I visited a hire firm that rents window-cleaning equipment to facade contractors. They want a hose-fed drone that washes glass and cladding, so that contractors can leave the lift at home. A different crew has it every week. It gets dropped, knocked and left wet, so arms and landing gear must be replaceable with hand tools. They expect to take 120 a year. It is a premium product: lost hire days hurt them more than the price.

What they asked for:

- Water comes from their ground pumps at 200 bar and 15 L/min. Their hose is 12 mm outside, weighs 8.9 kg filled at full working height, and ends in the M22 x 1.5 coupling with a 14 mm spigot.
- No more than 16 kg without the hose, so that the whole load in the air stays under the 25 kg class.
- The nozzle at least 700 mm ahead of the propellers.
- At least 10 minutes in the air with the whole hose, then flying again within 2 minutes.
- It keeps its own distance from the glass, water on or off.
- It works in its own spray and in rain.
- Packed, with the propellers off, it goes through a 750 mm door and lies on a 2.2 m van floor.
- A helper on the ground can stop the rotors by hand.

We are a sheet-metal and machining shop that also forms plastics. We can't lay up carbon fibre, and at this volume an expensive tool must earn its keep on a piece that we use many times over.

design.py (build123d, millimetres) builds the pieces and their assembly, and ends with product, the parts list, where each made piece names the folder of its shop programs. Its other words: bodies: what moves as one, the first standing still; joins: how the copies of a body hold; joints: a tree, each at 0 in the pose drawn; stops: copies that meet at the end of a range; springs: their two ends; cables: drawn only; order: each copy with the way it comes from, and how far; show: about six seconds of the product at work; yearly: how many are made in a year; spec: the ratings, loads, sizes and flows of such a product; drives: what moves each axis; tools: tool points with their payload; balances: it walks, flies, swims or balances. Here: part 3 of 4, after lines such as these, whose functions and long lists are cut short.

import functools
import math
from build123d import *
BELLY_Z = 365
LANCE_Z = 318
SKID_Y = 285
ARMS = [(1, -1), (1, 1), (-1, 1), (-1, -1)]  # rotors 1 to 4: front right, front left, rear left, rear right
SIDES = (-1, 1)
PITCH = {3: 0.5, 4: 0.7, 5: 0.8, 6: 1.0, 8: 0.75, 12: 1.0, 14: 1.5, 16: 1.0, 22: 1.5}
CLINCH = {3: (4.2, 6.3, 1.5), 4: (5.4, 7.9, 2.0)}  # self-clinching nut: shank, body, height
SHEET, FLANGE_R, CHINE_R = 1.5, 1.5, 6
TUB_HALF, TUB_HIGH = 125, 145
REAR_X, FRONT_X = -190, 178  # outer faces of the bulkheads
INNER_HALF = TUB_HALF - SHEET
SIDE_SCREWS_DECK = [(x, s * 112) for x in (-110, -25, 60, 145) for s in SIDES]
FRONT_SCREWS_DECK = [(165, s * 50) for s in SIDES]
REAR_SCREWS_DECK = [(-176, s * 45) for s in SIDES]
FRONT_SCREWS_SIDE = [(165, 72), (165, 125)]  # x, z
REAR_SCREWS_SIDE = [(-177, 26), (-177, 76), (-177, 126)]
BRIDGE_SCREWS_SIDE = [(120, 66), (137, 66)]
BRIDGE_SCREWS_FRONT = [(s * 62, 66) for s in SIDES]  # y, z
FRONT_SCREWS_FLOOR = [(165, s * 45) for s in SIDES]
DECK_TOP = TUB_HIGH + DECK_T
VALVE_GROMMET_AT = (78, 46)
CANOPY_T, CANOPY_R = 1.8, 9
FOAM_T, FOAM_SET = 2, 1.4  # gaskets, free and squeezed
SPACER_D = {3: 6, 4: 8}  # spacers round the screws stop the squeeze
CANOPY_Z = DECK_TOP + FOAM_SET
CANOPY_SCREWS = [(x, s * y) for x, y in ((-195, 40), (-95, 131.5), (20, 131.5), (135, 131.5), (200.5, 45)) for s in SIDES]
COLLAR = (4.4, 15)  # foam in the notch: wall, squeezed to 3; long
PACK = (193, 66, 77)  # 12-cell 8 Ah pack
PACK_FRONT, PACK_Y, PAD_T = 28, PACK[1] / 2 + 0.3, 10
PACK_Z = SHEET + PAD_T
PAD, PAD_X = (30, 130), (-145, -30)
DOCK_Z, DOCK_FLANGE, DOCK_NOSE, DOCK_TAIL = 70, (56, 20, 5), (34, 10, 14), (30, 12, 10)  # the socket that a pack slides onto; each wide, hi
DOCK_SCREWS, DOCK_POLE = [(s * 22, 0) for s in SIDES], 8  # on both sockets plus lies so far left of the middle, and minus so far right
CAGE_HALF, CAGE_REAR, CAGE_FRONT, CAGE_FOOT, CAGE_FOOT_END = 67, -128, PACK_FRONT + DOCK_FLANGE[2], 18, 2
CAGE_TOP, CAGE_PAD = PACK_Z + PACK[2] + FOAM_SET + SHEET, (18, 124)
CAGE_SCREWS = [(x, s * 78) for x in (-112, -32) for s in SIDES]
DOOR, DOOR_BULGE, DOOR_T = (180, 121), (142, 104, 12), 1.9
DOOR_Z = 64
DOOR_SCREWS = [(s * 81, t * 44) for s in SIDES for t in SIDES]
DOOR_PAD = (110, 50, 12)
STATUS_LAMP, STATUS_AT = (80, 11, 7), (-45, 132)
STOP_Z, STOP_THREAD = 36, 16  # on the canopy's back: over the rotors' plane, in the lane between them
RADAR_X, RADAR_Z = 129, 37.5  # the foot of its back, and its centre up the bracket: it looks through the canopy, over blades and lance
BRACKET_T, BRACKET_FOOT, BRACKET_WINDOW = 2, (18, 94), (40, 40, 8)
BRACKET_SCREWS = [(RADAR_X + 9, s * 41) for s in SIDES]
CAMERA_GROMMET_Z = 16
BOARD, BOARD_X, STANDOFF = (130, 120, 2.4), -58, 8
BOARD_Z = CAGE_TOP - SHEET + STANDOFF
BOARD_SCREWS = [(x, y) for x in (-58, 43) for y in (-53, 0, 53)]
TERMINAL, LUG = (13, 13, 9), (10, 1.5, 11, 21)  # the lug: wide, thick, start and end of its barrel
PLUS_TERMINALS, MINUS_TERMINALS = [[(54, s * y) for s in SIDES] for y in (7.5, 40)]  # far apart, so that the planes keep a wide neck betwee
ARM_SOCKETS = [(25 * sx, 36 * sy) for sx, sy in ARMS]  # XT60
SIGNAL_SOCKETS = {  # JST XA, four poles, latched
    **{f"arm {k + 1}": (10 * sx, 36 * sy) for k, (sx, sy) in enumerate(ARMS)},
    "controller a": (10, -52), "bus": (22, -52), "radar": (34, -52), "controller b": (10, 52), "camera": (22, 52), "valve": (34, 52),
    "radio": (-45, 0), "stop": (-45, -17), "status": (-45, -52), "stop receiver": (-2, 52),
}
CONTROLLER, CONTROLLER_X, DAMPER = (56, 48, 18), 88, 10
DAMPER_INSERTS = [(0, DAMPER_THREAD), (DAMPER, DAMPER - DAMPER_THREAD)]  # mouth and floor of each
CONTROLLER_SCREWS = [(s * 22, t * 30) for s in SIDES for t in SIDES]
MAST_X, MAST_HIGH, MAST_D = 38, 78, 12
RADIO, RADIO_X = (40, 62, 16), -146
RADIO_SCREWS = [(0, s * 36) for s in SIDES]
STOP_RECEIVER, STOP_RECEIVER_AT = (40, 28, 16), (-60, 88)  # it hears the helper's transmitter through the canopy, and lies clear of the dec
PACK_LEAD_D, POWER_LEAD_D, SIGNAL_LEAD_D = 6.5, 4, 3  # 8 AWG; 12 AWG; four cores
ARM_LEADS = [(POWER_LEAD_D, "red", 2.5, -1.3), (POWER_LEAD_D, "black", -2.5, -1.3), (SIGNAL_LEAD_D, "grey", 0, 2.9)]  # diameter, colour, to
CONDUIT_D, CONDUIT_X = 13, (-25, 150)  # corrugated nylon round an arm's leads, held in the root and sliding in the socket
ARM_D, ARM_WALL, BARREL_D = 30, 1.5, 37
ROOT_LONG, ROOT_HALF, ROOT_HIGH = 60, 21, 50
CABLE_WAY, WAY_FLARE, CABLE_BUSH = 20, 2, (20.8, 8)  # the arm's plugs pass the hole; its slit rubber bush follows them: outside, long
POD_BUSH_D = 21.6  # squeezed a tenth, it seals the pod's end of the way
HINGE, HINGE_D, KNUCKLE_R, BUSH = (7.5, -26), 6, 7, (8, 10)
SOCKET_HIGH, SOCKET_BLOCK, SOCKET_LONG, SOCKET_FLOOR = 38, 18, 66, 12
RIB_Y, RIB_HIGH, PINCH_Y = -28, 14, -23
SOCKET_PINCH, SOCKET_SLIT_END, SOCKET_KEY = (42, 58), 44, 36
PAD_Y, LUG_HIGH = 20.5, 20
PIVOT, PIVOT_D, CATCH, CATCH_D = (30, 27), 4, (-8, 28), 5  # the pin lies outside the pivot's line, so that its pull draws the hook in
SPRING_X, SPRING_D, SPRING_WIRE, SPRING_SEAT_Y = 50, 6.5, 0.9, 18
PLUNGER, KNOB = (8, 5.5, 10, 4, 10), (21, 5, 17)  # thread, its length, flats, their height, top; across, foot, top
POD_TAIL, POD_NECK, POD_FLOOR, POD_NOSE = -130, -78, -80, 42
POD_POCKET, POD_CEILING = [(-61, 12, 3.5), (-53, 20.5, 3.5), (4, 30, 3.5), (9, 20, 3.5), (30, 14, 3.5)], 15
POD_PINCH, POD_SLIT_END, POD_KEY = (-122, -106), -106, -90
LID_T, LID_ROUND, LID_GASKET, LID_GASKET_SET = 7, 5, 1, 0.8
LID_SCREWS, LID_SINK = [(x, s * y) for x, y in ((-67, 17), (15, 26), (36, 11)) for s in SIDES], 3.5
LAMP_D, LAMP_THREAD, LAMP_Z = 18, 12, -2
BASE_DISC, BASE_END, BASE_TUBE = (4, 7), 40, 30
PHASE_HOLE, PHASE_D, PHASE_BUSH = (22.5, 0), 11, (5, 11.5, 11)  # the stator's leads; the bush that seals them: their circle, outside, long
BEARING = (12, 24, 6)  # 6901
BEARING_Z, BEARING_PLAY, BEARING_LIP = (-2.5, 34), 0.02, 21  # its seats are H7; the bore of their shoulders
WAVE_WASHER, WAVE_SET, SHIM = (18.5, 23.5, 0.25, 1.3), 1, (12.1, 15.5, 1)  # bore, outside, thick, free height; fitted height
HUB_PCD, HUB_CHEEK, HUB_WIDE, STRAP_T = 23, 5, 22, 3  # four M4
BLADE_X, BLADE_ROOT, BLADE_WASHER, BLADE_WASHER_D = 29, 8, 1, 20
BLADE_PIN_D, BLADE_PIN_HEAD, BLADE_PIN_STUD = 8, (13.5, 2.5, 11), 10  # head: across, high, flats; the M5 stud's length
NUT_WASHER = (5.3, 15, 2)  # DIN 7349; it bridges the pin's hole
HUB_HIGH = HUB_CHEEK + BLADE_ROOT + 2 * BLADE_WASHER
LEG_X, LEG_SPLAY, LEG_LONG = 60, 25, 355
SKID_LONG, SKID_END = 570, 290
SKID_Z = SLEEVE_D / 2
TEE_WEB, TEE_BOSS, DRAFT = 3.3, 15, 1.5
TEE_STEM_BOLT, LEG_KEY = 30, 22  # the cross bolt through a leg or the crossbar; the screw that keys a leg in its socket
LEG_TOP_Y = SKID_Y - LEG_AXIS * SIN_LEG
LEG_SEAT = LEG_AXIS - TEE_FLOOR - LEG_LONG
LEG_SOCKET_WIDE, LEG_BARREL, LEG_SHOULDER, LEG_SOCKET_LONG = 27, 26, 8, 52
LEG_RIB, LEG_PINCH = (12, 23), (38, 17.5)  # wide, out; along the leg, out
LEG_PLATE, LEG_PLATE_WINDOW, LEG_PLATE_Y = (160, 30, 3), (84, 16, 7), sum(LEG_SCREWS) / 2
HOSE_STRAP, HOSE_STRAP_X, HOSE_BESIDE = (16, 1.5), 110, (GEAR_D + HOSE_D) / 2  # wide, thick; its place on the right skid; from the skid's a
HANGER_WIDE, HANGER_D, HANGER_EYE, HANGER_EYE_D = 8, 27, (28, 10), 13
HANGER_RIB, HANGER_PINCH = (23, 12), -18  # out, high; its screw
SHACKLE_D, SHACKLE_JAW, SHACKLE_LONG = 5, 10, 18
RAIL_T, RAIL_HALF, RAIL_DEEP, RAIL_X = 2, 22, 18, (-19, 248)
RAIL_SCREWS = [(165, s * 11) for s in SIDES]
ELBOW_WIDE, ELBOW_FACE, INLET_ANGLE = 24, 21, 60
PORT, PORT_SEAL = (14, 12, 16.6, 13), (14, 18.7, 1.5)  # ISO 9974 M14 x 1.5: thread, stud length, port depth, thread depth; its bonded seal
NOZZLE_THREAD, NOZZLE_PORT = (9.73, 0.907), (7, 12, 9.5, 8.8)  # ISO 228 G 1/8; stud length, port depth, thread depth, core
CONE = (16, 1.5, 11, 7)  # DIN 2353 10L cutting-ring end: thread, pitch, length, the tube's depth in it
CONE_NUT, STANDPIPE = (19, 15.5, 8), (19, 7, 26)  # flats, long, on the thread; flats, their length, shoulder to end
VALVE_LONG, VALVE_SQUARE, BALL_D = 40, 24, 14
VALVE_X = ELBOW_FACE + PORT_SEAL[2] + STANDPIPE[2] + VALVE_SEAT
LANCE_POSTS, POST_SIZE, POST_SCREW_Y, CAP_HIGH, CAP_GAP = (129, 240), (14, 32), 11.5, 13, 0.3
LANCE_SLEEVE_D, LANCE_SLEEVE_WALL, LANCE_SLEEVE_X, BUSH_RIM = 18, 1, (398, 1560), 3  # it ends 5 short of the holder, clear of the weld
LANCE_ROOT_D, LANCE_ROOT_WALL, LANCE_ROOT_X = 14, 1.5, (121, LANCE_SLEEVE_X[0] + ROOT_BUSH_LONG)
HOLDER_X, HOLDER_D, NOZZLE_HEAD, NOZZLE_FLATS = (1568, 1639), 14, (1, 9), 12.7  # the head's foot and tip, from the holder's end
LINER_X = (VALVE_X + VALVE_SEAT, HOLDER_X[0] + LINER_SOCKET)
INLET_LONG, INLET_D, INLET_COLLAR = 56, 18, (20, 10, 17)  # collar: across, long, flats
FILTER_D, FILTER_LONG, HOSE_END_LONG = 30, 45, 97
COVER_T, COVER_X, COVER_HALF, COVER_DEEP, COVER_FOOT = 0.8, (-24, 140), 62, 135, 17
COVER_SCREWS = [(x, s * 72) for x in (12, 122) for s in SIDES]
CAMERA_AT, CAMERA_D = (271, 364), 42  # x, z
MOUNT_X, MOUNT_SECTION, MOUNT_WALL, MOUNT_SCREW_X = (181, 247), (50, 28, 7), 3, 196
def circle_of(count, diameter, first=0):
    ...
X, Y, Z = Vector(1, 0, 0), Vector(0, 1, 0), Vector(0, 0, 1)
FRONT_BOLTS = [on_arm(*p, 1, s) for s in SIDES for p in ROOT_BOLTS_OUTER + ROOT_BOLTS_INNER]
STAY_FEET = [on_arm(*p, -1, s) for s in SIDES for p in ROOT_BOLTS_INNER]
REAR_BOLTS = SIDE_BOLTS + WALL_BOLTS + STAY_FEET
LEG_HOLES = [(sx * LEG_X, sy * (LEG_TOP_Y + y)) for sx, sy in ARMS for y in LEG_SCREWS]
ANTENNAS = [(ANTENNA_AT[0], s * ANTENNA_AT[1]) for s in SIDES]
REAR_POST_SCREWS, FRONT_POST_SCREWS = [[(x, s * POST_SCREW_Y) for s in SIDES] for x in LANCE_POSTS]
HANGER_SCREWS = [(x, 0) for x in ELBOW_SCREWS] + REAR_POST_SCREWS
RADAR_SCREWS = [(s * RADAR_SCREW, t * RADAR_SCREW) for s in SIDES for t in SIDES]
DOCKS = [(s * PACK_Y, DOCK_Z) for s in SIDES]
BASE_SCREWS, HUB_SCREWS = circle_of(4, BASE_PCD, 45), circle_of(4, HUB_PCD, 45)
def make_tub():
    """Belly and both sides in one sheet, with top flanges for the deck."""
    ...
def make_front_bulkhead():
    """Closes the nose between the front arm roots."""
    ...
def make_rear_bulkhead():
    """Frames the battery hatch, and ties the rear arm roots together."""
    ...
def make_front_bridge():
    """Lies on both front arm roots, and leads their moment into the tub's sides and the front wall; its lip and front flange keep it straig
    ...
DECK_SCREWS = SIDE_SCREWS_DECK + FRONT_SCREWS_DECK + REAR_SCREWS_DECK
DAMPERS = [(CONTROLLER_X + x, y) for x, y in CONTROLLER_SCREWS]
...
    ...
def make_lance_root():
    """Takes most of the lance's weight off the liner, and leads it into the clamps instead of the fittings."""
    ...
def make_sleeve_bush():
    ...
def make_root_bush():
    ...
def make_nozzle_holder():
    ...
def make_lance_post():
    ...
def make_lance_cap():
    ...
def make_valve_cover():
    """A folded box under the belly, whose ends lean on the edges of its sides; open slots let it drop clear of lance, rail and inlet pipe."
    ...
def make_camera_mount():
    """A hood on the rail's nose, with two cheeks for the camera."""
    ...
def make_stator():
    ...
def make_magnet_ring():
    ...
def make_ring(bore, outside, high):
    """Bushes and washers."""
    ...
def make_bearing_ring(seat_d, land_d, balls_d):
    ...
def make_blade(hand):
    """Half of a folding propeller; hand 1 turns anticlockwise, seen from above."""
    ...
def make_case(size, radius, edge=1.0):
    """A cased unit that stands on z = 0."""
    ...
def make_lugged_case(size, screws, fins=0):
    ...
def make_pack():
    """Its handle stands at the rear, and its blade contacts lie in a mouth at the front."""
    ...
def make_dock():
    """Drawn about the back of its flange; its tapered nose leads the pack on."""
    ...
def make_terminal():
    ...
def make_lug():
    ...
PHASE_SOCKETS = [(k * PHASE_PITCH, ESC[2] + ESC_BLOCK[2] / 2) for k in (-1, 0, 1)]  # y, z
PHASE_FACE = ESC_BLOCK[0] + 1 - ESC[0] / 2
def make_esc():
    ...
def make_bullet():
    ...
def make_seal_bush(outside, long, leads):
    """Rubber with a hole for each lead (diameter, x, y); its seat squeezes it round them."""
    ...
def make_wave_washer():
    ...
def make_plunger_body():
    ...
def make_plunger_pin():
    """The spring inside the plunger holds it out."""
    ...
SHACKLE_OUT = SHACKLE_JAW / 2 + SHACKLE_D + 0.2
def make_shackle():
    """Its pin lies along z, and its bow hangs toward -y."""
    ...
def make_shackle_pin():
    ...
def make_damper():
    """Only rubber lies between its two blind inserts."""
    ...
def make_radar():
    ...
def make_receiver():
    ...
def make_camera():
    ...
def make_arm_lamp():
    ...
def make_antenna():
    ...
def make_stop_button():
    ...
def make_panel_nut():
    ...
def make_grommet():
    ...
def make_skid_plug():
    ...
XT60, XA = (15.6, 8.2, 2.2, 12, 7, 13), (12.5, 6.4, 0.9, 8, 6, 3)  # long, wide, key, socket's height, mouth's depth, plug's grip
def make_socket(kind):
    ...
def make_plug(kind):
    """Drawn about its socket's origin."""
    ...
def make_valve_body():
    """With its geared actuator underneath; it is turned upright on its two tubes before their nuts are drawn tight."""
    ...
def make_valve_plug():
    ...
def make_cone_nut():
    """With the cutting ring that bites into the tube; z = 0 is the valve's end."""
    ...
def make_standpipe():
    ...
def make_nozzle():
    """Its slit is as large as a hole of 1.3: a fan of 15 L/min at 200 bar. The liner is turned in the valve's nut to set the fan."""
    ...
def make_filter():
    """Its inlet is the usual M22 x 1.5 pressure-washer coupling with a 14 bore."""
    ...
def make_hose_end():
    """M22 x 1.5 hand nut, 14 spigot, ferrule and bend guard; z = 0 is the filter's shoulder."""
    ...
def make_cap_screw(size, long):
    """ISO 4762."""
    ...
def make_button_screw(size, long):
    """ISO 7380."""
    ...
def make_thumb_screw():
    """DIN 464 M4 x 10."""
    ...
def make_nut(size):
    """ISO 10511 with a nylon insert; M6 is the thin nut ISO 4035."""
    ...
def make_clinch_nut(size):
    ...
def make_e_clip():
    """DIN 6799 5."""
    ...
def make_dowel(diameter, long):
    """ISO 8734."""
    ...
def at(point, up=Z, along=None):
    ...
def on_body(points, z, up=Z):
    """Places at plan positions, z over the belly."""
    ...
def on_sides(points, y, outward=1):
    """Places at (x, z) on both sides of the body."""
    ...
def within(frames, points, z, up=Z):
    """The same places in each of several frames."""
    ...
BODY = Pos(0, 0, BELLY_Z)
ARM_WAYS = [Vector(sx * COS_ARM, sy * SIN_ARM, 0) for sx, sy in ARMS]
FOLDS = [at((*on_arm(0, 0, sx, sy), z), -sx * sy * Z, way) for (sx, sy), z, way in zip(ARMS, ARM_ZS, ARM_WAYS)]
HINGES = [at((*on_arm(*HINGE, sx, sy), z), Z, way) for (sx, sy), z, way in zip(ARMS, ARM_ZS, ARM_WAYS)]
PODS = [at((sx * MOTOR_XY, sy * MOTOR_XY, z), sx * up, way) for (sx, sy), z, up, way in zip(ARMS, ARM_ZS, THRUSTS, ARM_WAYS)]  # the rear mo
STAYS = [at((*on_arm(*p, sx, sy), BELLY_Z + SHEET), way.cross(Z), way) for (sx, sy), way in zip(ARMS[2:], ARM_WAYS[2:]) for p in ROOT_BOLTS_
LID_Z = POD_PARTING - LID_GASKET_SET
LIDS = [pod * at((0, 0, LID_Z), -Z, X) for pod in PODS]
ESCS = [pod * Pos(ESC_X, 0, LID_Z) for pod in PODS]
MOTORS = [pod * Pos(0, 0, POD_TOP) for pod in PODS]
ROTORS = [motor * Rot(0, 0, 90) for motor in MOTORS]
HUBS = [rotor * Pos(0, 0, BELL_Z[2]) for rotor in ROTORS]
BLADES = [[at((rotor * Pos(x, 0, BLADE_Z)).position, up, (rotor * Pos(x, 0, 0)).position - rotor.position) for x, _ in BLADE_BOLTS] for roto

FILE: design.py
LEG_SOCKETS = [at((sx * LEG_X, sy * LEG_TOP_Y, BELLY_Z), Z, sy * X) for sx, sy in ARMS]
LEGS = [socket * LEG_PLANE.location for socket in LEG_SOCKETS]
SKIDS = [at((0, s * SKID_Y, SKID_Z), Z, s * X) for s in SIDES]
TEES = [skid * at((x, 0, 0), Vector(way), -X) for skid in SKIDS for x, way in SKID_HOLES]
TEE_HALVES = [tee * Rot(0, turn, 0) for tee in TEES for turn in (0, 180)]
HOSE_STRAP_AT = at((HOSE_STRAP_X, -SKID_Y, SKID_Z), X, Y)
HANGER = at((0, 0, SKID_Z), -Y, X)
SHACKLE = HANGER * Pos(*HANGER_EYE, 0)
DOOR_AT = at((REAR_X - FOAM_SET, 0, BELLY_Z + DOOR_Z), -X, -Y)
BOARD_AT = Pos(BOARD_X, 0, BELLY_Z + BOARD_Z)
DOCK_PLACES = [at((CAGE_FRONT, y, BELLY_Z + z), -X, Y) for y, z in DOCKS]
TERMINALS = within([BOARD_AT], PLUS_TERMINALS + MINUS_TERMINALS, BOARD[2])
BRACKET_AT = BODY * Pos(RADAR_X, 0, DECK_TOP)

RADAR_PLACE, RADAR_WAY = BRACKET_AT * BRACKET_FACE.location * Pos(0, RADAR_Z), BRACKET_FACE.z_dir
STOP_PLACE = BODY * Pos(0, 0, CANOPY_Z) * STOP_PLANE.location
ARM_PLUGS = [BOARD_AT * Pos(x, y, BOARD[2]) * Rot(0, 0, 180) for x, y in ARM_SOCKETS]  # an XT60's square end is plus, and lies at the board's +y
SIGNAL_PLUGS = {name: BOARD_AT * Pos(x, y, BOARD[2]) for name, (x, y) in SIGNAL_SOCKETS.items()}
INLET = Pos(0, 0, LANCE_Z) * INLET_PLANE.location
PIPE_AT = ELBOW_FACE + PORT_SEAL[2]
FILTER_AT = PIPE_AT + INLET_LONG + PORT_SEAL[2]


def on_lance(x, way=X):
    return at((x, 0, LANCE_Z), way, Y)


if __name__ == "__main__":
    tub, front_bulkhead, rear_bulkhead, front_bridge, arm_stay = make_tub(), make_front_bulkhead(), make_rear_bulkhead(), make_front_bridge(), make_arm_stay()
    battery_pad, cage_pad, pack, antenna, grommet = make_battery_pad(), make_cage_pad(), make_pack(), make_antenna(), make_grommet()
    root_collar, blade_pin, spacer = make_root_collar(), make_blade_pin(), {size: make_ring(bore, SPACER_D[size], FOAM_SET) for size, bore in ((3, 3.3), (4, 3.95))}
    arm_root, arm_socket, latch_lever, latch_spring, hinge_pin = make_arm_root(), make_arm_socket(), make_latch_lever(), make_latch_spring(), make_hinge_pin()
    arm_tube, motor_pod, pod_lid, pod_gasket, esc, arm_lamp = make_arm_tube(), make_motor_pod(), make_pod_lid(), make_pod_gasket(), make_esc(), make_arm_lamp()
    motor_base, motor_bell, motor_shaft, bearing_spacer, shaft_retainer = make_motor_base(), make_motor_bell(), make_motor_shaft(), make_bearing_spacer(), make_shaft_retainer()
    stator, magnet_ring, propeller_hub, hub_strap, left_blade, right_blade = make_stator(), make_magnet_ring(), make_propeller_hub(), make_hub_strap(), make_blade(1), make_blade(-1)
    inner_ring, outer_ring = make_bearing_ring(BEARING[0], 15.8, 19), make_bearing_ring(BEARING[1], 15.9, 19.1)
    hinge_bush, blade_washer, nut_washer = make_ring(HINGE_D + 0.02, *BUSH), make_ring(BLADE_PIN_D + 0.2, BLADE_WASHER_D, BLADE_WASHER), make_ring(*NUT_WASHER)
    cable_bush, pod_bush = make_ring(CONDUIT_D, *CABLE_BUSH), make_seal_bush(POD_BUSH_D, CABLE_BUSH[1], [(d, x, y) for d, _, x, y in ARM_LEADS])
    lead_bush, bullet = make_seal_bush(*PHASE_BUSH[1:], [(POWER_LEAD_D, *p) for p in circle_of(3, PHASE_BUSH[0])]), make_bullet()
    plunger_body, plunger_pin, wave_washer, shim = make_plunger_body(), make_plunger_pin(), make_wave_washer(), make_ring(*SHIM)
    damper, standoff = make_damper(), make_ring(3, CLINCH[3][0], STANDOFF)
    leg_socket, leg_plate, leg, skid, tee_half, skid_plug = make_leg_socket(), make_leg_plate(), make_leg(), make_skid(), make_tee_half(), make_skid_plug()
    front_sleeve, rear_sleeve, dock, terminal, lug = make_front_sleeve(), make_rear_sleeve(), make_dock(), make_terminal(), make_lug()
    lance_post, lance_cap = make_lance_post(), make_lance_cap()
    arm_outlet, arm_plug, signal_socket, signal_plug = [make(kind) for kind in (XT60, XA) for make in (make_socket, make_plug)]
    cone_nut, port_seal, e_clip, thumb_screw = make_cone_nut(), make_ring(*PORT_SEAL), make_e_clip(), make_thumb_screw()
    catch_pin, lever_pin = make_dowel(CATCH_D, ROOT_HIGH), make_dowel(PIVOT_D, LUG_HIGH)
    cap, button, nut, clinch = make_cap_screw, make_button_screw, make_nut, make_clinch_nut
    inside, under_deck = INNER_HALF - SHEET, TUB_HIGH - SHEET

    assembly = Compound(children=[
        BODY * tub,  # Tub-1
        *[p * clinch(4) for p in on_body(SIDE_SCREWS_DECK, under_deck, -Z)],  # Tub flange nut
        *[p * clinch(3) for p in on_body(COVER_SCREWS, SHEET)],  # Tub floor nut
        BODY * front_bulkhead,  # Front bulkhead-1
        *[p * clinch(3) for p in on_sides(FRONT_SCREWS_SIDE, inside, -1) + on_body(FRONT_SCREWS_FLOOR, 2 * SHEET)],  # Front wall nut
        *[p * clinch(4) for p in on_body(FRONT_SCREWS_DECK, under_deck, -Z) + on_body(RAIL_SCREWS, 2 * SHEET)],  # Front flange nut
        *[p * button(3, 6) for p in on_sides(FRONT_SCREWS_SIDE, TUB_HALF) + on_body(FRONT_SCREWS_FLOOR, 0, -Z)],  # Front wall screw
        BODY * rear_bulkhead,  # Rear bulkhead-1
        *[p * clinch(3) for p in on_sides(REAR_SCREWS_SIDE, inside, -1)],  # Rear wall nut
        *[p * clinch(4) for p in on_body(REAR_SCREWS_DECK, under_deck, -Z)],  # Rear flange nut
        *[at((REAR_X + SHEET, y, BELLY_Z + DOOR_Z + z), X) * clinch(4) for y, z in DOOR_SCREWS],  # Door nut
        *[p * button(3, 6) for p in on_sides(REAR_SCREWS_SIDE, TUB_HALF)],  # Rear wall screw
        BODY * front_bridge,  # Front bridge-1
        *[p * clinch(4) for p in on_sides(BRIDGE_SCREWS_SIDE, inside, -1)],  # Bridge side nut
        *[at((FRONT_X - 2 * SHEET, y, BELLY_Z + z), -X) * clinch(4) for y, z in BRIDGE_SCREWS_FRONT],  # Bridge front nut
        *[p * clinch(4) for p in on_body(FRONT_BOLTS, 2 * SHEET + ROOT_HIGH)],  # Bridge nut
        *[p * button(4, 6) for p in on_sides(BRIDGE_SCREWS_SIDE, TUB_HALF) + [at((FRONT_X, y, BELLY_Z + z), X) for y, z in BRIDGE_SCREWS_FRONT]],  # Bridge screw
        *[p * cap(4, 55) for p in on_body(FRONT_BOLTS, 0, -Z)],  # Front root bolt
        *[p * arm_stay for p in STAYS],  # Arm stay
        *[p * button(4, 10) for p in on_body(STAY_FEET, 0, -Z)],  # Stay screw
        BODY * Pos(0, 0, TUB_HIGH) * make_deck(),  # Deck-1
        *[p * clinch(3) for p in on_body(CANOPY_SCREWS, TUB_HIGH, -Z)],  # Deck nut
        *[p * button(4, 8) for p in on_body(DECK_SCREWS, DECK_TOP)],  # Deck screw
        *[p * cap(4, 60) for p in on_body(REAR_BOLTS, DECK_TOP + ROOT_HIGH)],  # Rear root bolt
        *[BODY * Pos(0, 0, DECK_TOP) * canopy_notch_plane(s).offset(-COLLAR[1]).location * root_collar for s in SIDES],  # Root collar
        *[p * spacer[3] for p in on_body(CANOPY_SCREWS, DECK_TOP)],  # Canopy spacer
        BODY * Pos(0, 0, DECK_TOP) * make_canopy_gasket(),  # Canopy gasket-1
        BODY * Pos(0, 0, DECK_TOP) * make_tail_gasket(),  # Tail gasket-1
        BODY * Pos(0, 0, CANOPY_Z) * make_canopy(),  # Canopy-1
        *[p * button(3, 8) for p in on_body(CANOPY_SCREWS, CANOPY_Z + CANOPY_T)],  # Canopy screw
        *[BODY * Pos(x, 0, SHEET) * battery_pad for x in PAD_X],  # Battery pad
        BODY * make_battery_cage(),  # Battery cage-1
        *[p * clinch(3) for p in on_body(CAGE_SCREWS, 2 * SHEET)],  # Cage nut
        *[p * button(3, 6) for p in on_body(CAGE_SCREWS, 0, -Z)],  # Cage screw
        *[p * standoff for p in on_body(STANDOFFS, CAGE_TOP - SHEET)],  # Standoff
        *[p * cage_pad for p in on_body([(x, y) for x, y in STANDOFFS if y == 0], CAGE_TOP - SHEET - FOAM_T)],  # Cage pad
        *[BODY * Pos(PACK_FRONT - PACK[0] / 2, s * PACK_Y, PACK_Z) * pack for s in SIDES],  # Battery
        DOOR_AT * Pos(0, 0, -FOAM_SET) * make_door_gasket(),  # Door gasket-1
        *[p * spacer[4] for p in within([DOOR_AT], DOOR_SCREWS, -FOAM_SET)],  # Door spacer
        DOOR_AT * make_battery_door(),  # Battery door-1
        DOOR_AT * Pos(0, -12, DOOR_BULGE[2] - DOOR_T - DOOR_PAD[2]) * make_door_pad(),  # Door pad-1
        *[p * thumb_screw for p in within([DOOR_AT], DOOR_SCREWS, DOOR_T)],  # Door screw
        BOARD_AT * make_power_board(),  # Power board-1
        *[p * button(3, 8) for p in within([BOARD_AT], BOARD_SCREWS, BOARD[2])],  # Board screw
        *[p * dock for p in DOCK_PLACES],  # Battery socket
        *[p * button(3, 6) for p in within(DOCK_PLACES, DOCK_SCREWS, -SHEET, -Z)],  # Battery socket screw
        *[p * terminal for p in TERMINALS],  # Battery terminal
        *[p * Pos(0, 0, TERMINAL[2]) * lug for p in TERMINALS],  # Cable lug
        *[p * Pos(0, 0, TERMINAL[2] + LUG[1]) * button(5, 8) for p in TERMINALS],  # Terminal screw
        *[p * arm_outlet for p in ARM_PLUGS],  # Arm outlet
        *[p * arm_plug for p in ARM_PLUGS],  # Arm plug
        *[p * signal_socket for p in SIGNAL_PLUGS.values()],  # Signal socket
        *[p * signal_plug for p in SIGNAL_PLUGS.values()],  # Signal plug
        *[p * damper for p in on_body(DAMPERS, DECK_TOP)],  # Damper
        *[p * button(3, 5) for p in on_body(DAMPERS, TUB_HIGH, -Z)],  # Damper screw
        BODY * Pos(CONTROLLER_X, 0, DECK_TOP + DAMPER) * make_lugged_case(CONTROLLER, CONTROLLER_SCREWS),  # Flight controller-1
        *[p * button(3, 6) for p in on_body(DAMPERS, DECK_TOP + DAMPER + 3)],  # Controller screw
        BODY * Pos(MAST_X, 0, DECK_TOP) * make_mast(),  # Mast-1
        *[p * button(4, 12) for p in on_body([(MAST_X, 0)], TUB_HIGH, -Z)],  # Mast screw
        BODY * Pos(MAST_X, 0, DECK_TOP + MAST_HIGH) * make_receiver(),  # Satellite receiver-1
        BODY * Pos(RADIO_X, 0, DECK_TOP) * make_lugged_case(RADIO, RADIO_SCREWS, 10),  # Radio-1
        *[p * button(3, 10) for p in on_body(RADIO_HOLES, DECK_TOP + 3)],  # Radio screw
        *[p * nut(3) for p in on_body(RADIO_HOLES, TUB_HIGH, -Z)],  # Radio nut
        BODY * Pos(*STOP_RECEIVER_AT, DECK_TOP) * make_case(STOP_RECEIVER, 3),  # Stop receiver-1
        *[p * antenna for p in on_body(ANTENNAS, 0)],  # Antenna
        *[p * nut(6) for p in on_body(ANTENNAS, SHEET)],  # Antenna nut
        BRACKET_AT * make_radar_bracket(),  # Radar bracket-1
        *[p * button(3, 10) for p in on_body(BRACKET_SCREWS, DECK_TOP + BRACKET_T)],  # Bracket screw
        *[p * nut(3) for p in on_body(BRACKET_SCREWS, TUB_HIGH, -Z)],  # Bracket nut
        RADAR_PLACE * make_radar(),  # Radar-1
        *[p * button(3, 8) for p in within([RADAR_PLACE], RADAR_SCREWS, -BRACKET_T, -Z)],  # Radar screw
        *[p * grommet for p in on_body([VALVE_GROMMET_AT], 0) + [at((FRONT_X - SHEET, 0, BELLY_Z + CAMERA_GROMMET_Z), X)]],  # Grommet
        at((REAR_X, STATUS_AT[0], BELLY_Z + STATUS_AT[1]), -X, Y) * make_case(STATUS_LAMP, 4, 2),  # Status lamp-1
        STOP_PLACE * make_stop_button(),  # Stop button-1
        STOP_PLACE * at((0, 0, -CANOPY_T), -Z) * make_panel_nut(),  # Stop button nut-1

        *[p * arm_root for p in FOLDS],  # Arm root
        *[p * plunger_body for p in within(FOLDS, [LOCK], ROOT_HIGH / 2)],  # Plunger body
        *[p * plunger_pin for p in within(FOLDS, [LOCK], ROOT_HIGH / 2)],  # Plunger pin
        *[p * catch_pin for p in within(FOLDS, [CATCH], -ROOT_HIGH / 2)],  # Catch pin
        *[p * Pos(0, 0, ROOT_HIGH / 2) * hinge_pin for p in HINGES],  # Hinge pin
        *[p * Pos(0, 0, ROOT_HIGH / 2 + CLIP_Z - 0.75) * Rot(0, 0, 180) * e_clip for p in HINGES],  # Hinge clip
        *[p * arm_socket for p in FOLDS],  # Arm socket
        *[p * Pos(0, 0, z) * hinge_bush for p in HINGES for z in (-SOCKET_HIGH / 2, SOCKET_HIGH / 2 - BUSH[1])],  # Hinge bush
        *[p * latch_lever for p in FOLDS],  # Latch lever
        *[p * lever_pin for p in within(FOLDS, [PIVOT], -LUG_HIGH / 2)],  # Lever pin
        *[p * latch_spring for p in within(FOLDS, [(SPRING_X, SPRING_SEAT_Y)], 0, Y)],  # Latch spring
        *[p * cap(4, 14) for p in within(FOLDS, [(x, PINCH_Y) for x in SOCKET_PINCH], RIB_HIGH / 2)],  # Socket screw
        *[p * button(3, 6) for p in within(FOLDS, [(SOCKET_KEY, 0)], BARREL_D / 2)],  # Socket key screw
        *[p * Pos(SOCKET_FLOOR, 0, 0) * Rot(180 * (sx < 0), 0, 0) * arm_tube for p, (sx, _) in zip(FOLDS, ARMS)],  # Arm tube
        *[p * motor_pod for p in PODS],  # Motor pod
        *[p * cap(4, 14) for p in within(PODS, [(x, PINCH_Y) for x in POD_PINCH], RIB_HIGH / 2)],  # Pod screw
        *[p * button(3, 6) for p in within(PODS, [(POD_KEY, 0)], BARREL_D / 2)],  # Pod key screw
        *[p * Pos(0, 0, LID_Z) * pod_gasket for p in PODS],  # Pod gasket
        *[p * pod_lid for p in LIDS],  # Pod lid
        *[p * cap(3, 12) for p in within(LIDS, LID_SCREWS, LID_T - LID_SINK)],  # Lid screw
        *[p * esc for p in ESCS],  # Speed controller
        *[p * at((PHASE_FACE, y, z), X) * bullet for p in ESCS for y, z in PHASE_SOCKETS],  # Phase plug
        *[p * at((POD_NOSE, 0, LAMP_Z), X) * arm_lamp for p in PODS],  # Arm lamp
        *[p * at((-CABLE_BUSH[1] - 1, 0, 0), X) * cable_bush for p in FOLDS],  # Cable bush
        *[at((p * Pos(POD_FLOOR, 0, 0)).position, out, Z.cross(out)) * pod_bush for p, out in zip(PODS, ARM_WAYS)],  # Pod bush
        *[p * lead_bush for p in within(PODS, [PHASE_HOLE], POD_CEILING)],  # Lead bush
        *[p * motor_base for p in MOTORS],  # Motor base
        *[p * cap(4, 10) for p in within(PODS, BASE_SCREWS, POD_CEILING, -Z)],  # Motor screw
        *[p * stator for p in MOTORS],  # Stator
        *[p * Pos(0, 0, z) * outer_ring for p in MOTORS for z in BEARING_Z],  # Bearing outer ring
        *[p * Pos(0, 0, z) * inner_ring for p in MOTORS for z in BEARING_Z],  # Bearing inner ring
        *[p * bearing_spacer for p in ROTORS],  # Bearing spacer
        *[p * Pos(0, 0, BEARING_Z[1] - (WAVE_SET + WAVE_WASHER[3]) / 2) * wave_washer for p in MOTORS],  # Wave washer
        *[p * Pos(0, 0, BASE_END) * shim for p in ROTORS],  # Bell shim
        *[p * motor_shaft for p in ROTORS],  # Motor shaft
        *[p * motor_bell for p in ROTORS],  # Motor bell
        *[p * magnet_ring for p in ROTORS],  # Magnet ring
        *[p * shaft_retainer for p in ROTORS],  # Shaft retainer
        *[p * button(5, 12) for p in within(ROTORS, [(0, 0)], retainer_profile()[0][1], -Z)],  # Shaft screw
        *[p * propeller_hub for p in HUBS],  # Propeller hub
        *[p * Pos(0, 0, HUB_HIGH) * hub_strap for p in HUBS],  # Hub strap
        *[p * cap(4, 25) for p in within(HUBS, HUB_SCREWS, HUB_HIGH + STRAP_T)],  # Hub screw
        *[p * blade_pin for p in within(HUBS, BLADE_BOLTS, 0)],  # Blade pin
        *[p * nut_washer for p in within(HUBS, BLADE_BOLTS, HUB_HIGH + STRAP_T)],  # Nut washer
        *[p * nut(5) for p in within(HUBS, BLADE_BOLTS, HUB_HIGH + STRAP_T + NUT_WASHER[2])],  # Blade nut
        *[p * blade_washer for p in within(HUBS, BLADE_BOLTS, HUB_CHEEK)],  # Inner blade washer
        *[p * blade_washer for p in within(HUBS, BLADE_BOLTS, HUB_HIGH - BLADE_WASHER)],  # Outer blade washer
        *[p * left_blade for p in BLADES[1] + BLADES[3]],  # Anticlockwise blade
        *[p * right_blade for p in BLADES[0] + BLADES[2]],  # Clockwise blade

        *[p * leg_socket for p in LEG_SOCKETS],  # Leg socket
        *[p * leg_plate for p in on_body([(0, s * (LEG_TOP_Y + LEG_PLATE_Y)) for s in SIDES], SHEET)],  # Leg plate
        *[p * button(5, 12) for p in on_body(LEG_HOLES, SHEET + LEG_PLATE[2])],  # Leg socket screw
        *[p * at((LEG_RIB[0] / 2, *on_leg(LEG_PINCH[0], -LEG_PINCH[1])), X) * cap(4, 12) for p in LEG_SOCKETS],  # Leg pinch screw
        *[p * at((LEG_BARREL / 2, *on_leg(LEG_KEY, 0)), X) * button(3, 6) for p in LEG_SOCKETS],  # Leg key screw
        *[p * Pos(0, 0, LEG_SEAT) * leg for p in LEGS],  # Leg
        *[p * skid for p in SKIDS],  # Skid
        at((0, -CROSSBAR_LONG / 2, SKID_Z), Y, Z) * make_crossbar(),  # Crossbar-1
        *[p * tee_half for p in TEE_HALVES],  # Tee half
        *[p * cap(3, 12) for p in within(TEES, TEE_EARS, TEE_WEB)],  # Tee screw
        *[p * button(3, 35) for p in within(TEES, TEE_BOLTS, TEE_BOSS)],  # Tee bolt
        *[p * nut(3) for p in within(TEES, TEE_EARS, -TEE_WEB, -Z) + within(TEES, TEE_BOLTS, -TEE_BOSS, -Z)],  # Tee nut
        *[at((sx * SKID_LONG / 2, sy * SKID_Y, SKID_Z), sx * X) * skid_plug for sx, sy in ARMS],  # Skid plug
        *[at((SKID_END, s * SKID_Y, SKID_Z), -X) * front_sleeve for s in SIDES],  # Front sleeve
        *[at((-SKID_END, s * SKID_Y, SKID_Z), X) * rear_sleeve for s in SIDES],  # Rear sleeve
        HANGER * make_hose_hanger(),  # Hose hanger-1
        HANGER * at((HANGER_PINCH, HANGER_RIB[1] / 2, 0), Y) * cap(4, 12),  # Hose hanger screw-1
        SHACKLE * make_shackle(),  # Shackle-1
        SHACKLE * make_shackle_pin(),  # Shackle pin-1
        HOSE_STRAP_AT * make_hose_strap(),  # Hose strap-1

        BODY * make_lance_rail(),  # Lance rail-1
        *[p * button(4, 8) for p in on_body(RAIL_SCREWS, -RAIL_T, -Z)],  # Rail screw
        *[p * button(4, 12) for p in on_body(HANGER_SCREWS, SHEET)],  # Hanger screw
        Pos(0, 0, LANCE_Z) * make_elbow(),  # Elbow-1
        Pos(VALVE_X, 0, LANCE_Z) * make_valve_body(),  # Valve body-1
        Pos(VALVE_X, 0, LANCE_Z) * make_valve_plug(),  # Valve plug-1
        *[on_lance(VALVE_X + s * (VALVE_LONG / 2 + CONE[2]), s * X) * cone_nut for s in SIDES],  # Valve nut
        on_lance(PIPE_AT) * make_standpipe(),  # Standpipe-1
        *[p * port_seal for p in (on_lance(ELBOW_FACE), INLET * Pos(0, 0, ELBOW_FACE), INLET * Pos(0, 0, PIPE_AT + INLET_LONG))],  # Port seal
        INLET * Pos(0, 0, PIPE_AT) * make_inlet_pipe(),  # Inlet pipe-1
        INLET * Pos(0, 0, FILTER_AT) * make_filter(),  # Filter-1
        INLET * Pos(0, 0, FILTER_AT + FILTER_LONG) * make_hose_end(),  # Hose end-1
        on_lance(LINER_X[0]) * make_lance_liner(),  # Lance liner-1
        on_lance(LANCE_SLEEVE_X[0]) * make_lance_sleeve(),  # Lance sleeve-1
        on_lance(LANCE_ROOT_X[0]) * make_lance_root(),  # Lance root-1
        on_lance(LANCE_SLEEVE_X[0]) * make_root_bush(),  # Root bush-1
        on_lance(LANCE_SLEEVE_X[1], -X) * make_sleeve_bush(),  # Sleeve bush-1
        on_lance(HOLDER_X[0]) * make_nozzle_holder(),  # Nozzle holder-1
        at((HOLDER_X[1], 0, LANCE_Z), X, Z) * make_nozzle(),  # Nozzle-1
        *[Pos(x, 0, LANCE_Z) * lance_post for x in LANCE_POSTS],  # Lance post
        *[Pos(x, 0, LANCE_Z) * lance_cap for x in LANCE_POSTS],  # Lance cap
        *[at((x, y, LANCE_Z - CAP_HIGH), -Z) * button(4, 20) for x, y in REAR_POST_SCREWS + FRONT_POST_SCREWS],  # Cap screw
        BODY * make_valve_cover(),  # Valve cover-1

        *[p * button(3, 6) for p in on_body(COVER_SCREWS, -COVER_T, -Z)],  # Cover screw
        BODY * make_camera_mount(),  # Camera mount-1
        *[p * cap(4, 12) for p in on_body(FRONT_POST_SCREWS + [(MOUNT_SCREW_X, 0)], MOUNT_WALL)],  # Mount screw
        *[p * nut(4) for p in on_body([(MOUNT_SCREW_X, 0)], -RAIL_T, -Z)],  # Mount nut
        Pos(CAMERA_AT[0], 0, CAMERA_AT[1]) * make_camera(),  # Camera-1
        *[at((CAMERA_AT[0], s * MOUNT_SECTION[0] / 2, CAMERA_AT[1]), s * Y) * button(3, 8) for s in SIDES],  # Camera screw
    ])


# ================================================================ product
def each(name, count, first=1):
    return [f"{name}-{k}" for k in range(first, first + count)]


def of_arm(k, name, count=1):
    """The copies of a piece on arm k, counted from 0."""
    return each(name, count, k * count + 1)


def blades_of(k):
    return of_arm(k // 2, ("Clockwise blade", "Anticlockwise blade")[k % 2], 2)


def xyz(vector):
    return [round(v, 4) for v in Vector(vector)]


def point(frame, x, y, z):
    return (frame * Pos(x, y, z)).position


def way(frame, x, y, z):
    return point(frame, x, y, z) - frame.position


def put(copies, direction=None, travel=20):
    step = {"put": [copies] if isinstance(copies, str) else copies}
    return step if direction is None else {**step, "from": xyz(Vector(direction).normalized()), "travel": travel}


def from_both_sides(name, count, travel=12, outward=1):
    """The first half of the copies lies on the right side, the second on the left."""
    return [put(each(name, count, 1 + count * (s > 0)), s * outward * Y, travel) for s in SIDES]


def made(name, material, finish, **more):
    return {name: {"folder": name.lower().replace(" ", "_"), "material": material, "finish": finish, **more}}


def bought(name, what, finish=None, material=None, grams=None, threads=None, **more):
    given = {"bought": what, "finish": finish, "material": material, "grams": grams, "threads": threads, **more}
    return {name: {key: value for key, value in given.items() if value is not None}}


def thread(male, size, start, end, pitch=None):
    return {"male": male, "d": size, "pitch": pitch or PITCH[size], "from": list(start), "to": list(end)}


def port_thread(port, face, inward):
    return thread(False, port[0], xyz(face), xyz(Vector(face) + inward * port[3]))


def stud_thread(port, face, outward):
    (_, start), (_, end) = stud_profile(port)[2:4]
    return thread(True, port[0], xyz(Vector(face) + outward * start), xyz(Vector(face) + outward * end))


def nozzle_thread(male, mouth, long):
    return thread(male, NOZZLE_THREAD[0], (0, 0, mouth), (0, 0, mouth - long), NOZZLE_THREAD[1])


BAR, PLATE = "aluminium 6061-T6", "aluminium 5052-H32"
STAINLESS, FREE_STAINLESS, HARD_STAINLESS = "stainless steel 304", "stainless steel 303", "stainless steel 420"
BLACK, GRAPHITE, BRIGHT = "#16171a anodised aluminium", "#2c2d31 anodised aluminium", "aluminium"
BLACK_PLASTIC, BLACK_RUBBER = "#17181a plastic", "black rubber"
FASTENERS = {
    "CLINCH M3": ["Tub floor nut", "Front wall nut", "Rear wall nut", "Deck nut", "Cage nut"],
    "CLINCH M4": ["Tub flange nut", "Front flange nut", "Rear flange nut", "Door nut", "Bridge nut", "Bridge side nut", "Bridge front nut"],
    "ISO7380 M3x5": ["Damper screw"],
    "ISO7380 M3x6": ["Front wall screw", "Rear wall screw", "Cage screw", "Controller screw", "Cover screw", "Socket key screw", "Pod key screw", "Leg key screw", "Battery socket screw"],
    "ISO7380 M3x8": ["Canopy screw", "Board screw", "Radar screw", "Camera screw"],
    "ISO7380 M3x10": ["Radio screw", "Bracket screw"], "ISO7380 M3x35": ["Tee bolt"], "ISO7380 M4x6": ["Bridge screw"], "ISO7380 M4x8": ["Deck screw", "Rail screw"],
    "ISO7380 M4x10": ["Stay screw"], "ISO7380 M4x12": ["Mast screw", "Hanger screw"], "ISO7380 M4x20": ["Cap screw"],
    "ISO7380 M5x8": ["Terminal screw"], "ISO7380 M5x12": ["Shaft screw", "Leg socket screw"],
    "ISO4762 M3x12": ["Lid screw", "Tee screw"], "ISO4762 M4x10": ["Motor screw"], "ISO4762 M4x12": ["Leg pinch screw", "Mount screw", "Hose hanger screw"],
    "ISO4762 M4x14": ["Socket screw", "Pod screw"], "ISO4762 M4x25": ["Hub screw"],
    "ISO4762 M4x55": ["Front root bolt"], "ISO4762 M4x60": ["Rear root bolt"],
    "ISO10511 M3": ["Radio nut", "Tee nut", "Bracket nut"], "ISO10511 M4": ["Mount nut"], "ISO7040 M5": ["Blade nut"], "ISO4035 M6": ["Antenna nut"],
    "STANDOFF M3x8": ["Standoff"], "DIN6799 5": ["Hinge clip"],
}
VALVE = "ball valve with gear motor actuator 12 V 12 W, DN7, 250 bar, DIN 2353 10L ends, PTFE seats"
THRUST_WASHER = "nylon thrust washer 8.2x20x1"
SEALED_BEARING = "ball bearing 6901 2RS C3, 12x24x6, stainless"
MOTOR = "frameless outrunner motor 72x24, 24 slots, 28 poles, 115 rpm/V, 60 V, 40 A rated, 60 A peak"
INDEX_PLUNGER = "mini index plunger M8x0.75, pin 5, stroke 5, sprung, stainless"
D_SHACKLE = "D shackle 5 mm with screw pin, stainless, working load 120 kg"

PIECES = {
    **made("Tub", PLATE, GRAPHITE), **made("Front bulkhead", PLATE, GRAPHITE), **made("Rear bulkhead", PLATE, GRAPHITE), **made("Deck", PLATE, BLACK),
    **made("Front bridge", PLATE, BLACK), **made("Battery cage", PLATE, BRIGHT), **made("Arm stay", BAR, BRIGHT),
    **made("Mast", BAR, BLACK), **made("Radar bracket", PLATE, BRIGHT), **made("Canopy", "ASA", "#f1f2f4 plastic"), **made("Battery door", "ASA", "#2c2d31 plastic"),
    **made("Canopy gasket", "foam", BLACK_RUBBER), **made("Tail gasket", "foam", BLACK_RUBBER), **made("Door gasket", "foam", BLACK_RUBBER),
    **made("Root collar", "foam", BLACK_RUBBER), **made("Cage pad", "foam", BLACK_RUBBER),
    **made("Battery pad", "foam", BLACK_RUBBER), **made("Door pad", "foam", BLACK_RUBBER), **made("Power board", "FR4", "green plastic"),
    **made("Arm root", BAR, BLACK), **made("Arm socket", BAR, BLACK), **made("Latch lever", BAR, BLACK), **made("Latch spring", STAINLESS, "stainless steel"),
    **made("Hinge pin", HARD_STAINLESS, "stainless steel"), **made("Arm tube", BAR, BLACK), **made("Motor pod", BAR, BLACK), **made("Pod lid", BAR, BLACK),
    **made("Pod gasket", "silicone", BLACK_RUBBER), **made("Motor base", BAR, BLACK), **made("Motor bell", BAR, BLACK),
    **made("Motor shaft", FREE_STAINLESS, "stainless steel"), **made("Bearing spacer", BAR, BRIGHT), **made("Shaft retainer", FREE_STAINLESS, "stainless steel"),
    **made("Propeller hub", BAR, BLACK), **made("Hub strap", BAR, BLACK),
    **made("Blade pin", FREE_STAINLESS, "stainless steel", threads=[thread(True, 5, (0, 0, blade_pin_profile()[9][1]), (0, 0, blade_pin_profile()[-1][1]))]),
    **made("Leg socket", BAR, BLACK), **made("Leg plate", BAR, BRIGHT), **made("Leg", BAR, BLACK), **made("Skid", BAR, BLACK), **made("Crossbar", BAR, BLACK), **made("Tee half", "PA6-GF30", BLACK_PLASTIC),
    **made("Front sleeve", "foam", "#c2303c rubber"), **made("Rear sleeve", "foam", "#202329 rubber"), **made("Hose hanger", BAR, BLACK),
    **made("Lance rail", PLATE, BLACK), **made("Elbow", BAR, GRAPHITE), **made("Lance post", BAR, BRIGHT), **made("Lance cap", BAR, BRIGHT),
    **made("Inlet pipe", FREE_STAINLESS, "stainless steel", threads=[stud_thread(PORT, (0, 0, 0), -Z), stud_thread(PORT, (0, 0, INLET_LONG), Z)]),
    **made("Lance liner", STAINLESS, "stainless steel"), **made("Lance sleeve", BAR, BLACK), **made("Sleeve bush", BAR, BLACK),
    **made("Lance root", BAR, BRIGHT), **made("Root bush", BAR, BLACK),
    **made("Nozzle holder", STAINLESS, "stainless steel", threads=[nozzle_thread(False, HOLDER_X[1] - HOLDER_X[0], NOZZLE_PORT[2])]),
    **made("Valve cover", PLATE, BLACK), **made("Camera mount", "ASA", BLACK_PLASTIC),
    **{name: {"bought": size, "finish": "stainless steel"} for size, names in FASTENERS.items() for name in names},
    **bought("Inner blade washer", THRUST_WASHER, "white plastic", "PA6", 0.3), **bought("Outer blade washer", THRUST_WASHER, "white plastic", "PA6", 0.3),
    **bought("Nut washer", "thick washer DIN 7349 5.3x15x2", "stainless steel", STAINLESS, 2.4),
    **bought("Canopy spacer", "nylon spacer 3.3x6x1.4", BLACK_PLASTIC, "PA6", 0.03), **bought("Door spacer", "nylon retaining washer for M4, 8x1.4", BLACK_PLASTIC, "PA6", 0.06),
    **bought("Catch pin", "hardened dowel pin ISO 8734 5x50, C1", "stainless steel", HARD_STAINLESS, 7.6), **bought("Lever pin", "hardened dowel pin ISO 8734 4x20, C1", "stainless steel", HARD_STAINLESS, 1.9),
    **bought("Plunger body", INDEX_PLUNGER, "stainless steel", FREE_STAINLESS, 4.5, [thread(True, PLUNGER[0], (0, 0, 0), (0, 0, -PLUNGER[1]))]), **bought("Plunger pin", INDEX_PLUNGER, BLACK_PLASTIC, FREE_STAINLESS, 9),
    **bought("Wave washer", "bearing preload wave washer 18.5x23.5x0.25, 25 N", "stainless steel", "stainless spring steel 301", 0.3, flexible=True), **bought("Bell shim", "shim ring 12x15.5x1", "stainless steel", STAINLESS, 0.6),
    **bought("Shackle", D_SHACKLE, "stainless steel", STAINLESS, 11, [thread(False, SHACKLE_D, (0, 0, -SHACKLE_OUT), (0, 0, 0.2 - SHACKLE_JAW / 2))]),
    **bought("Shackle pin", D_SHACKLE, "stainless steel", STAINLESS, 5, [thread(True, SHACKLE_D, (0, 0, -SHACKLE_OUT), (0, 0, 1.5 - SHACKLE_JAW / 2))]),
    **bought("Hose strap", "hook-and-loop strap 16x200", BLACK_RUBBER, "fabric", 2),
    **bought("Port seal", "self-centring bonded seal 14x18.7x1.5, stainless with an NBR lip", "stainless steel", STAINLESS, 1),
    **bought("Standpipe", "standpipe stud 10L, ISO 9974 M14x1.5, 315 bar", "stainless steel", STAINLESS, 30, [stud_thread(PORT, (0, 0, 0), -Z)]),
    **bought("Valve nut", "nut with cutting ring DIN 2353 10L, 315 bar", "stainless steel", STAINLESS, 21, [thread(False, CONE[0], (0, 0, -CONE_NUT[2]), (0, 0, 0), CONE[1])]),
    **bought("Nozzle", "flat-jet pressure-washer nozzle G 1/8, 25 degrees, size 045, hardened", "stainless steel", HARD_STAINLESS, 12, [nozzle_thread(True, 0, NOZZLE_PORT[0])]),
    **bought("Door screw", "knurled thumb screw DIN 464 M4x10", "stainless steel", STAINLESS, 8, [thread(True, 4, (0, 0, 0), (0, 0, -10))]),
    **bought("Bearing inner ring", SEALED_BEARING, "stainless steel", HARD_STAINLESS, 4), **bought("Bearing outer ring", SEALED_BEARING, "stainless steel", HARD_STAINLESS, 7),
    **bought("Hinge bush", "wrapped bronze bush ISO 3547 6x8x10, PTFE lined", "brass", "phosphor bronze", 1.8),
    **bought("Stator", MOTOR, "copper", "copper", 385),
    **bought("Magnet ring", MOTOR, "black paint", "mild steel S235", 163),
    **bought("Anticlockwise blade", "folding propeller blade 30x9 CCW, carbon-filled nylon", "#2a2c30 plastic", "PA6-GF30", 66),
    **bought("Clockwise blade", "folding propeller blade 30x9 CW, carbon-filled nylon", "#2a2c30 plastic", "PA6-GF30", 66),
    **bought("Speed controller", "potted field-oriented speed controller 60 V 80 A", "#33363b plastic", BAR, 70), **bought("Phase plug", "4 mm bullet plug 80 A, sleeved", BLACK_PLASTIC, "brass C360", 2),
    **bought("Arm lamp", "LED navigation lamp 12 V 1 W, M12x1", "white plastic", "PC", 5, [thread(True, LAMP_THREAD, (0, 0, 0), (0, 0, -9))]),
    **bought("Battery", "hard-case lithium-ion battery pack 12S 44.4 V 8 Ah 25C with handle, blade contacts, soft-start switch, fuse, protection and thermistor", "#3d4a63 plastic", "ABS", 1950),
    **bought("Battery socket", "blind-mate blade socket 60 V, 150 A rated, 250 A for 10 s", BLACK_PLASTIC, "PBT-GF30", 24, [thread(False, 3, (x, y, 0), (x, y, DOCK_FLANGE[2])) for x, y in DOCK_SCREWS]),
    **bought("Battery terminal", "board power terminal M5, 25 pins, 240 A", "stainless steel", "brass C360", 11, [thread(False, 5, (0, 0, TERMINAL[2]), (0, 0, 1))]),
    **bought("Cable lug", "tubular cable lug M5 for 8 AWG", "stainless steel", "copper", 3),
    **bought("Arm outlet", "XT60-F board socket 60 A", "#e8b818 plastic", "PA6", 4), **bought("Arm plug", "XT60H-M plug 60 A", "#e8b818 plastic", "PA6", 4),
    **bought("Signal socket", "JST XA board socket, 4 poles, 3 A", "white plastic", "PA6", 0.5), **bought("Signal plug", "JST XA latching plug, 4 poles, 3 A", "white plastic", "PA6", 0.4),
    **bought("Damper", "vibration damper 11x10, silicone, M3 inserts", "#3d7fd0 rubber", "silicone", 2, [thread(False, 3, (0, 0, mouth), (0, 0, floor)) for mouth, floor in DAMPER_INSERTS]),
    **bought("Flight controller", "flight controller 5 V 3 W, cased, with inertial sensors and two supply inputs", "#4a4d52 paint", BAR, 75),
    **bought("Satellite receiver", "RTK satellite receiver with compass 5 V 1 W", "white plastic", "ASA", 50, [thread(True, 4, (0, 0, 0), (0, 0, -8))]),
    **bought("Radio", "control and video radio 12 V 6 W", "#4a4d52 paint", BAR, 75),
    **bought("Antenna", "whip antenna 2.4 GHz, bulkhead mount", "#8d939b plastic", "ABS", 14, [thread(True, 6, (0, 0, 0), (0, 0, 9))]),
    **bought("Radar", "sealed 77 GHz ranging radar 12 V 2 W, beam 20 degrees high", BLACK_PLASTIC, "PBT-GF30", 85, [thread(False, 3, (x, y, 0), (x, y, 9)) for x, y in RADAR_SCREWS]),
    **bought("Camera", "sealed video camera 12 V 2 W", "#24282f plastic", BAR, 70, [thread(False, 3, (0, s * 22, 0), (0, s * 14, 0)) for s in SIDES]),
    **bought("Status lamp", "sealed LED status lamp 12 V 1 W, self-adhesive", "white plastic", "PC", 8),
    **bought("Stop button", "sealed latching stop button 16 mm, IP67, normally closed", "#d9dbdf plastic", "PA6", 12, [thread(True, STOP_THREAD, (0, 0, 0), (0, 0, -10))]),
    **bought("Stop button nut", "panel nut M16x1", BLACK_PLASTIC, "PA6", 1, [thread(False, STOP_THREAD, (0, 0, 0), (0, 0, 3))]),
    **bought("Stop receiver", "fail-safe radio stop receiver 12 V 1 W with relay contact, self-adhesive, and its hand-held transmitter", BLACK_PLASTIC, "ABS", 25),
    **bought("Grommet", "slit cable grommet 14x4", BLACK_RUBBER, "rubber EPDM", 1), **bought("Skid plug", "tube plug 20x1.5", BLACK_RUBBER, "TPE", 2),
    **bought("Cable bush", "slit rubber cable bush 20x13x8", BLACK_RUBBER, "rubber EPDM", 2), **bought("Pod bush", "slit sealing insert 20x8, three holes", BLACK_RUBBER, "rubber EPDM", 3),
    **bought("Lead bush", "slit sealing insert 11x11, three holes of 4", BLACK_RUBBER, "silicone", 0.8),
    **bought("Valve body", VALVE, "#3a3d42 paint", STAINLESS, 330, [thread(True, CONE[0], (s * VALVE_LONG / 2, 0, 0), (s * (VALVE_LONG / 2 + CONE[2]), 0, 0), CONE[1]) for s in SIDES]),
    **bought("Valve plug", VALVE, "stainless steel", STAINLESS, 20),
    **bought("Filter", "inline water strainer 250 bar, ISO 9974 M14x1.5 to M22x1.5", BLACK, BAR, 80, [port_thread(PORT, (0, 0, 0), Z), thread(True, 22, (0, 0, FILTER_LONG), (0, 0, FILTER_LONG + 14))]),
    **bought("Hose end", "pressure-washer hose end M22x1.5 with bend guard, 250 bar", BLACK_PLASTIC, "brass CW617N", 110, [thread(False, 22, (0, 0, 3), (0, 0, 14))]),
}

ON_ARM = [
    ("Arm socket", 1), ("Hinge bush", 2), ("Lever pin", 1), ("Latch spring", 1), ("Socket screw", 2), ("Socket key screw", 1), ("Arm tube", 1), ("Motor pod", 1), ("Pod screw", 2), ("Pod key screw", 1),
    ("Pod gasket", 1), ("Pod lid", 1), ("Lid screw", len(LID_SCREWS)), ("Speed controller", 1), ("Arm lamp", 1), ("Motor base", 1), ("Motor screw", 4), ("Lead bush", 1), ("Stator", 1), ("Bearing outer ring", 2),
    ("Wave washer", 1), ("Phase plug", 3), ("Pod bush", 1),
]
ON_ROTOR = [
    ("Motor bell", 1), ("Bearing inner ring", 2), ("Bearing spacer", 1), ("Bell shim", 1), ("Motor shaft", 1), ("Magnet ring", 1), ("Shaft retainer", 1), ("Shaft screw", 1),
    ("Propeller hub", 1), ("Hub strap", 1), ("Hub screw", 4), ("Blade pin", 2), ("Nut washer", 2), ("Blade nut", 2), ("Inner blade washer", 2), ("Outer blade washer", 2),
]
BODIES = {"frame": ["Tub-1"], "valve plug": ["Valve plug-1"], "shackle": ["Shackle-1", "Shackle pin-1"]}
JOINTS = [
    {"name": "valve", "type": "hinge", "on": "frame", "moves": "valve plug", "at": [VALVE_X, 0, LANCE_Z], "axis": [0, 0, 1], "range": [0, 90]},
    {"name": "shackle", "type": "hinge", "on": "frame", "moves": "shackle", "at": xyz(SHACKLE.position), "axis": [0, 1, 0], "slack": True},
]
DRIVES = [{"joint": "valve", "by": ["Valve body-1", "Valve plug-1"], "rated": 3, "peak": 4, "speed": 90}]
JOINS = [
    *[[c, sheet, "press"] for sheet, name, count in (
        ("Tub-1", "Tub flange nut", 8), ("Tub-1", "Tub floor nut", 4), ("Front bulkhead-1", "Front wall nut", 6), ("Front bulkhead-1", "Front flange nut", 4),
        ("Rear bulkhead-1", "Rear wall nut", 6), ("Rear bulkhead-1", "Rear flange nut", 2), ("Rear bulkhead-1", "Door nut", 4), ("Front bridge-1", "Bridge side nut", 4),
        ("Front bridge-1", "Bridge front nut", 2), ("Front bridge-1", "Bridge nut", 8), ("Deck-1", "Deck nut", 10), ("Battery cage-1", "Cage nut", 4), ("Battery cage-1", "Standoff", 6),
    ) for c in each(name, count)],
    *[[c, "Tub-1", "glue"] for c in each("Battery pad", 2)], ["Door pad-1", "Battery door-1", "glue"], ["Door gasket-1", "Rear bulkhead-1", "glue"],
    ["Stop receiver-1", "Deck-1", "glue"], ["Canopy gasket-1", "Deck-1", "glue"], ["Tail gasket-1", "Deck-1", "glue"], ["Status lamp-1", "Rear bulkhead-1", "glue"],
    *[[c, on, "glue"] for name, count, on in (("Cage pad", 2, "Battery cage-1"), ("Canopy spacer", 10, "Deck-1")) for c in each(name, count)],
    *[[washer, screw, "press"] for washer, screw in zip(each("Door spacer", 4), each("Door screw", 4))],  # they keep the screws in the door
    ["Root collar-1", "Arm root-4", "glue"], ["Root collar-2", "Arm root-3", "glue"],
    ["Grommet-1", "Tub-1", "snap"], ["Grommet-2", "Front bulkhead-1", "snap"],
    *[join for socket, plug, count in (("Arm outlet", "Arm plug", 4), ("Signal socket", "Signal plug", len(SIGNAL_SOCKETS)))
      for a, b in zip(each(socket, count), each(plug, count)) for join in ([a, "Power board-1", "solder"], [b, a, "press"])],
    *[[c, "Power board-1", "solder"] for c in each("Battery terminal", len(TERMINALS))],
    *[[f"Leg-{k}", f"Leg socket-{k}", "clamp"] for k in range(1, 5)],
    *[[f"Skid plug-{k + 1}", f"Skid-{1 + (sy > 0)}", "press"] for k, (_, sy) in enumerate(ARMS)],
    *[[f"{end} sleeve-{k}", f"Skid-{k}", "press"] for end in ("Front", "Rear") for k in (1, 2)],
    ["Nozzle holder-1", "Lance liner-1", "weld"],  # TIG, all round; tested and passivated before the sleeve goes on
    ["Nozzle-1", "Nozzle holder-1", "glue"],  # pipe sealant
    ["Valve nut-1", "Standpipe-1", "crimp"], ["Valve nut-2", "Lance liner-1", "crimp"],  # the cutting rings
    ["Sleeve bush-1", "Lance sleeve-1", "glue"], ["Root bush-1", "Lance sleeve-1", "glue"], ["Root bush-1", "Lance root-1", "glue"],
    *[[c, "Lance root-1", "clamp"] for c in each("Lance cap", 2)],
    ["Hose hanger-1", "Crossbar-1", "clamp"],  # its screw is tightened to 1 N m, which spares the thin tube
    ["Hose strap-1", "Skid-1", "tie"],
]
JOINS += [[half, f"Leg-{leg}", "clamp"] for tee, leg in ((0, 1), (2, 4), (3, 3), (5, 2)) for half in of_arm(tee, "Tee half", 2)]
SPRINGS, STOPS, STOWED, SUBASSEMBLIES, ARM_STEPS, PROPELLER_STEPS = [], [], {}, [], [], []
BLADE_TUCK = (20, 55)  # stowed blades point away from the body, and the rear ones past the front ones
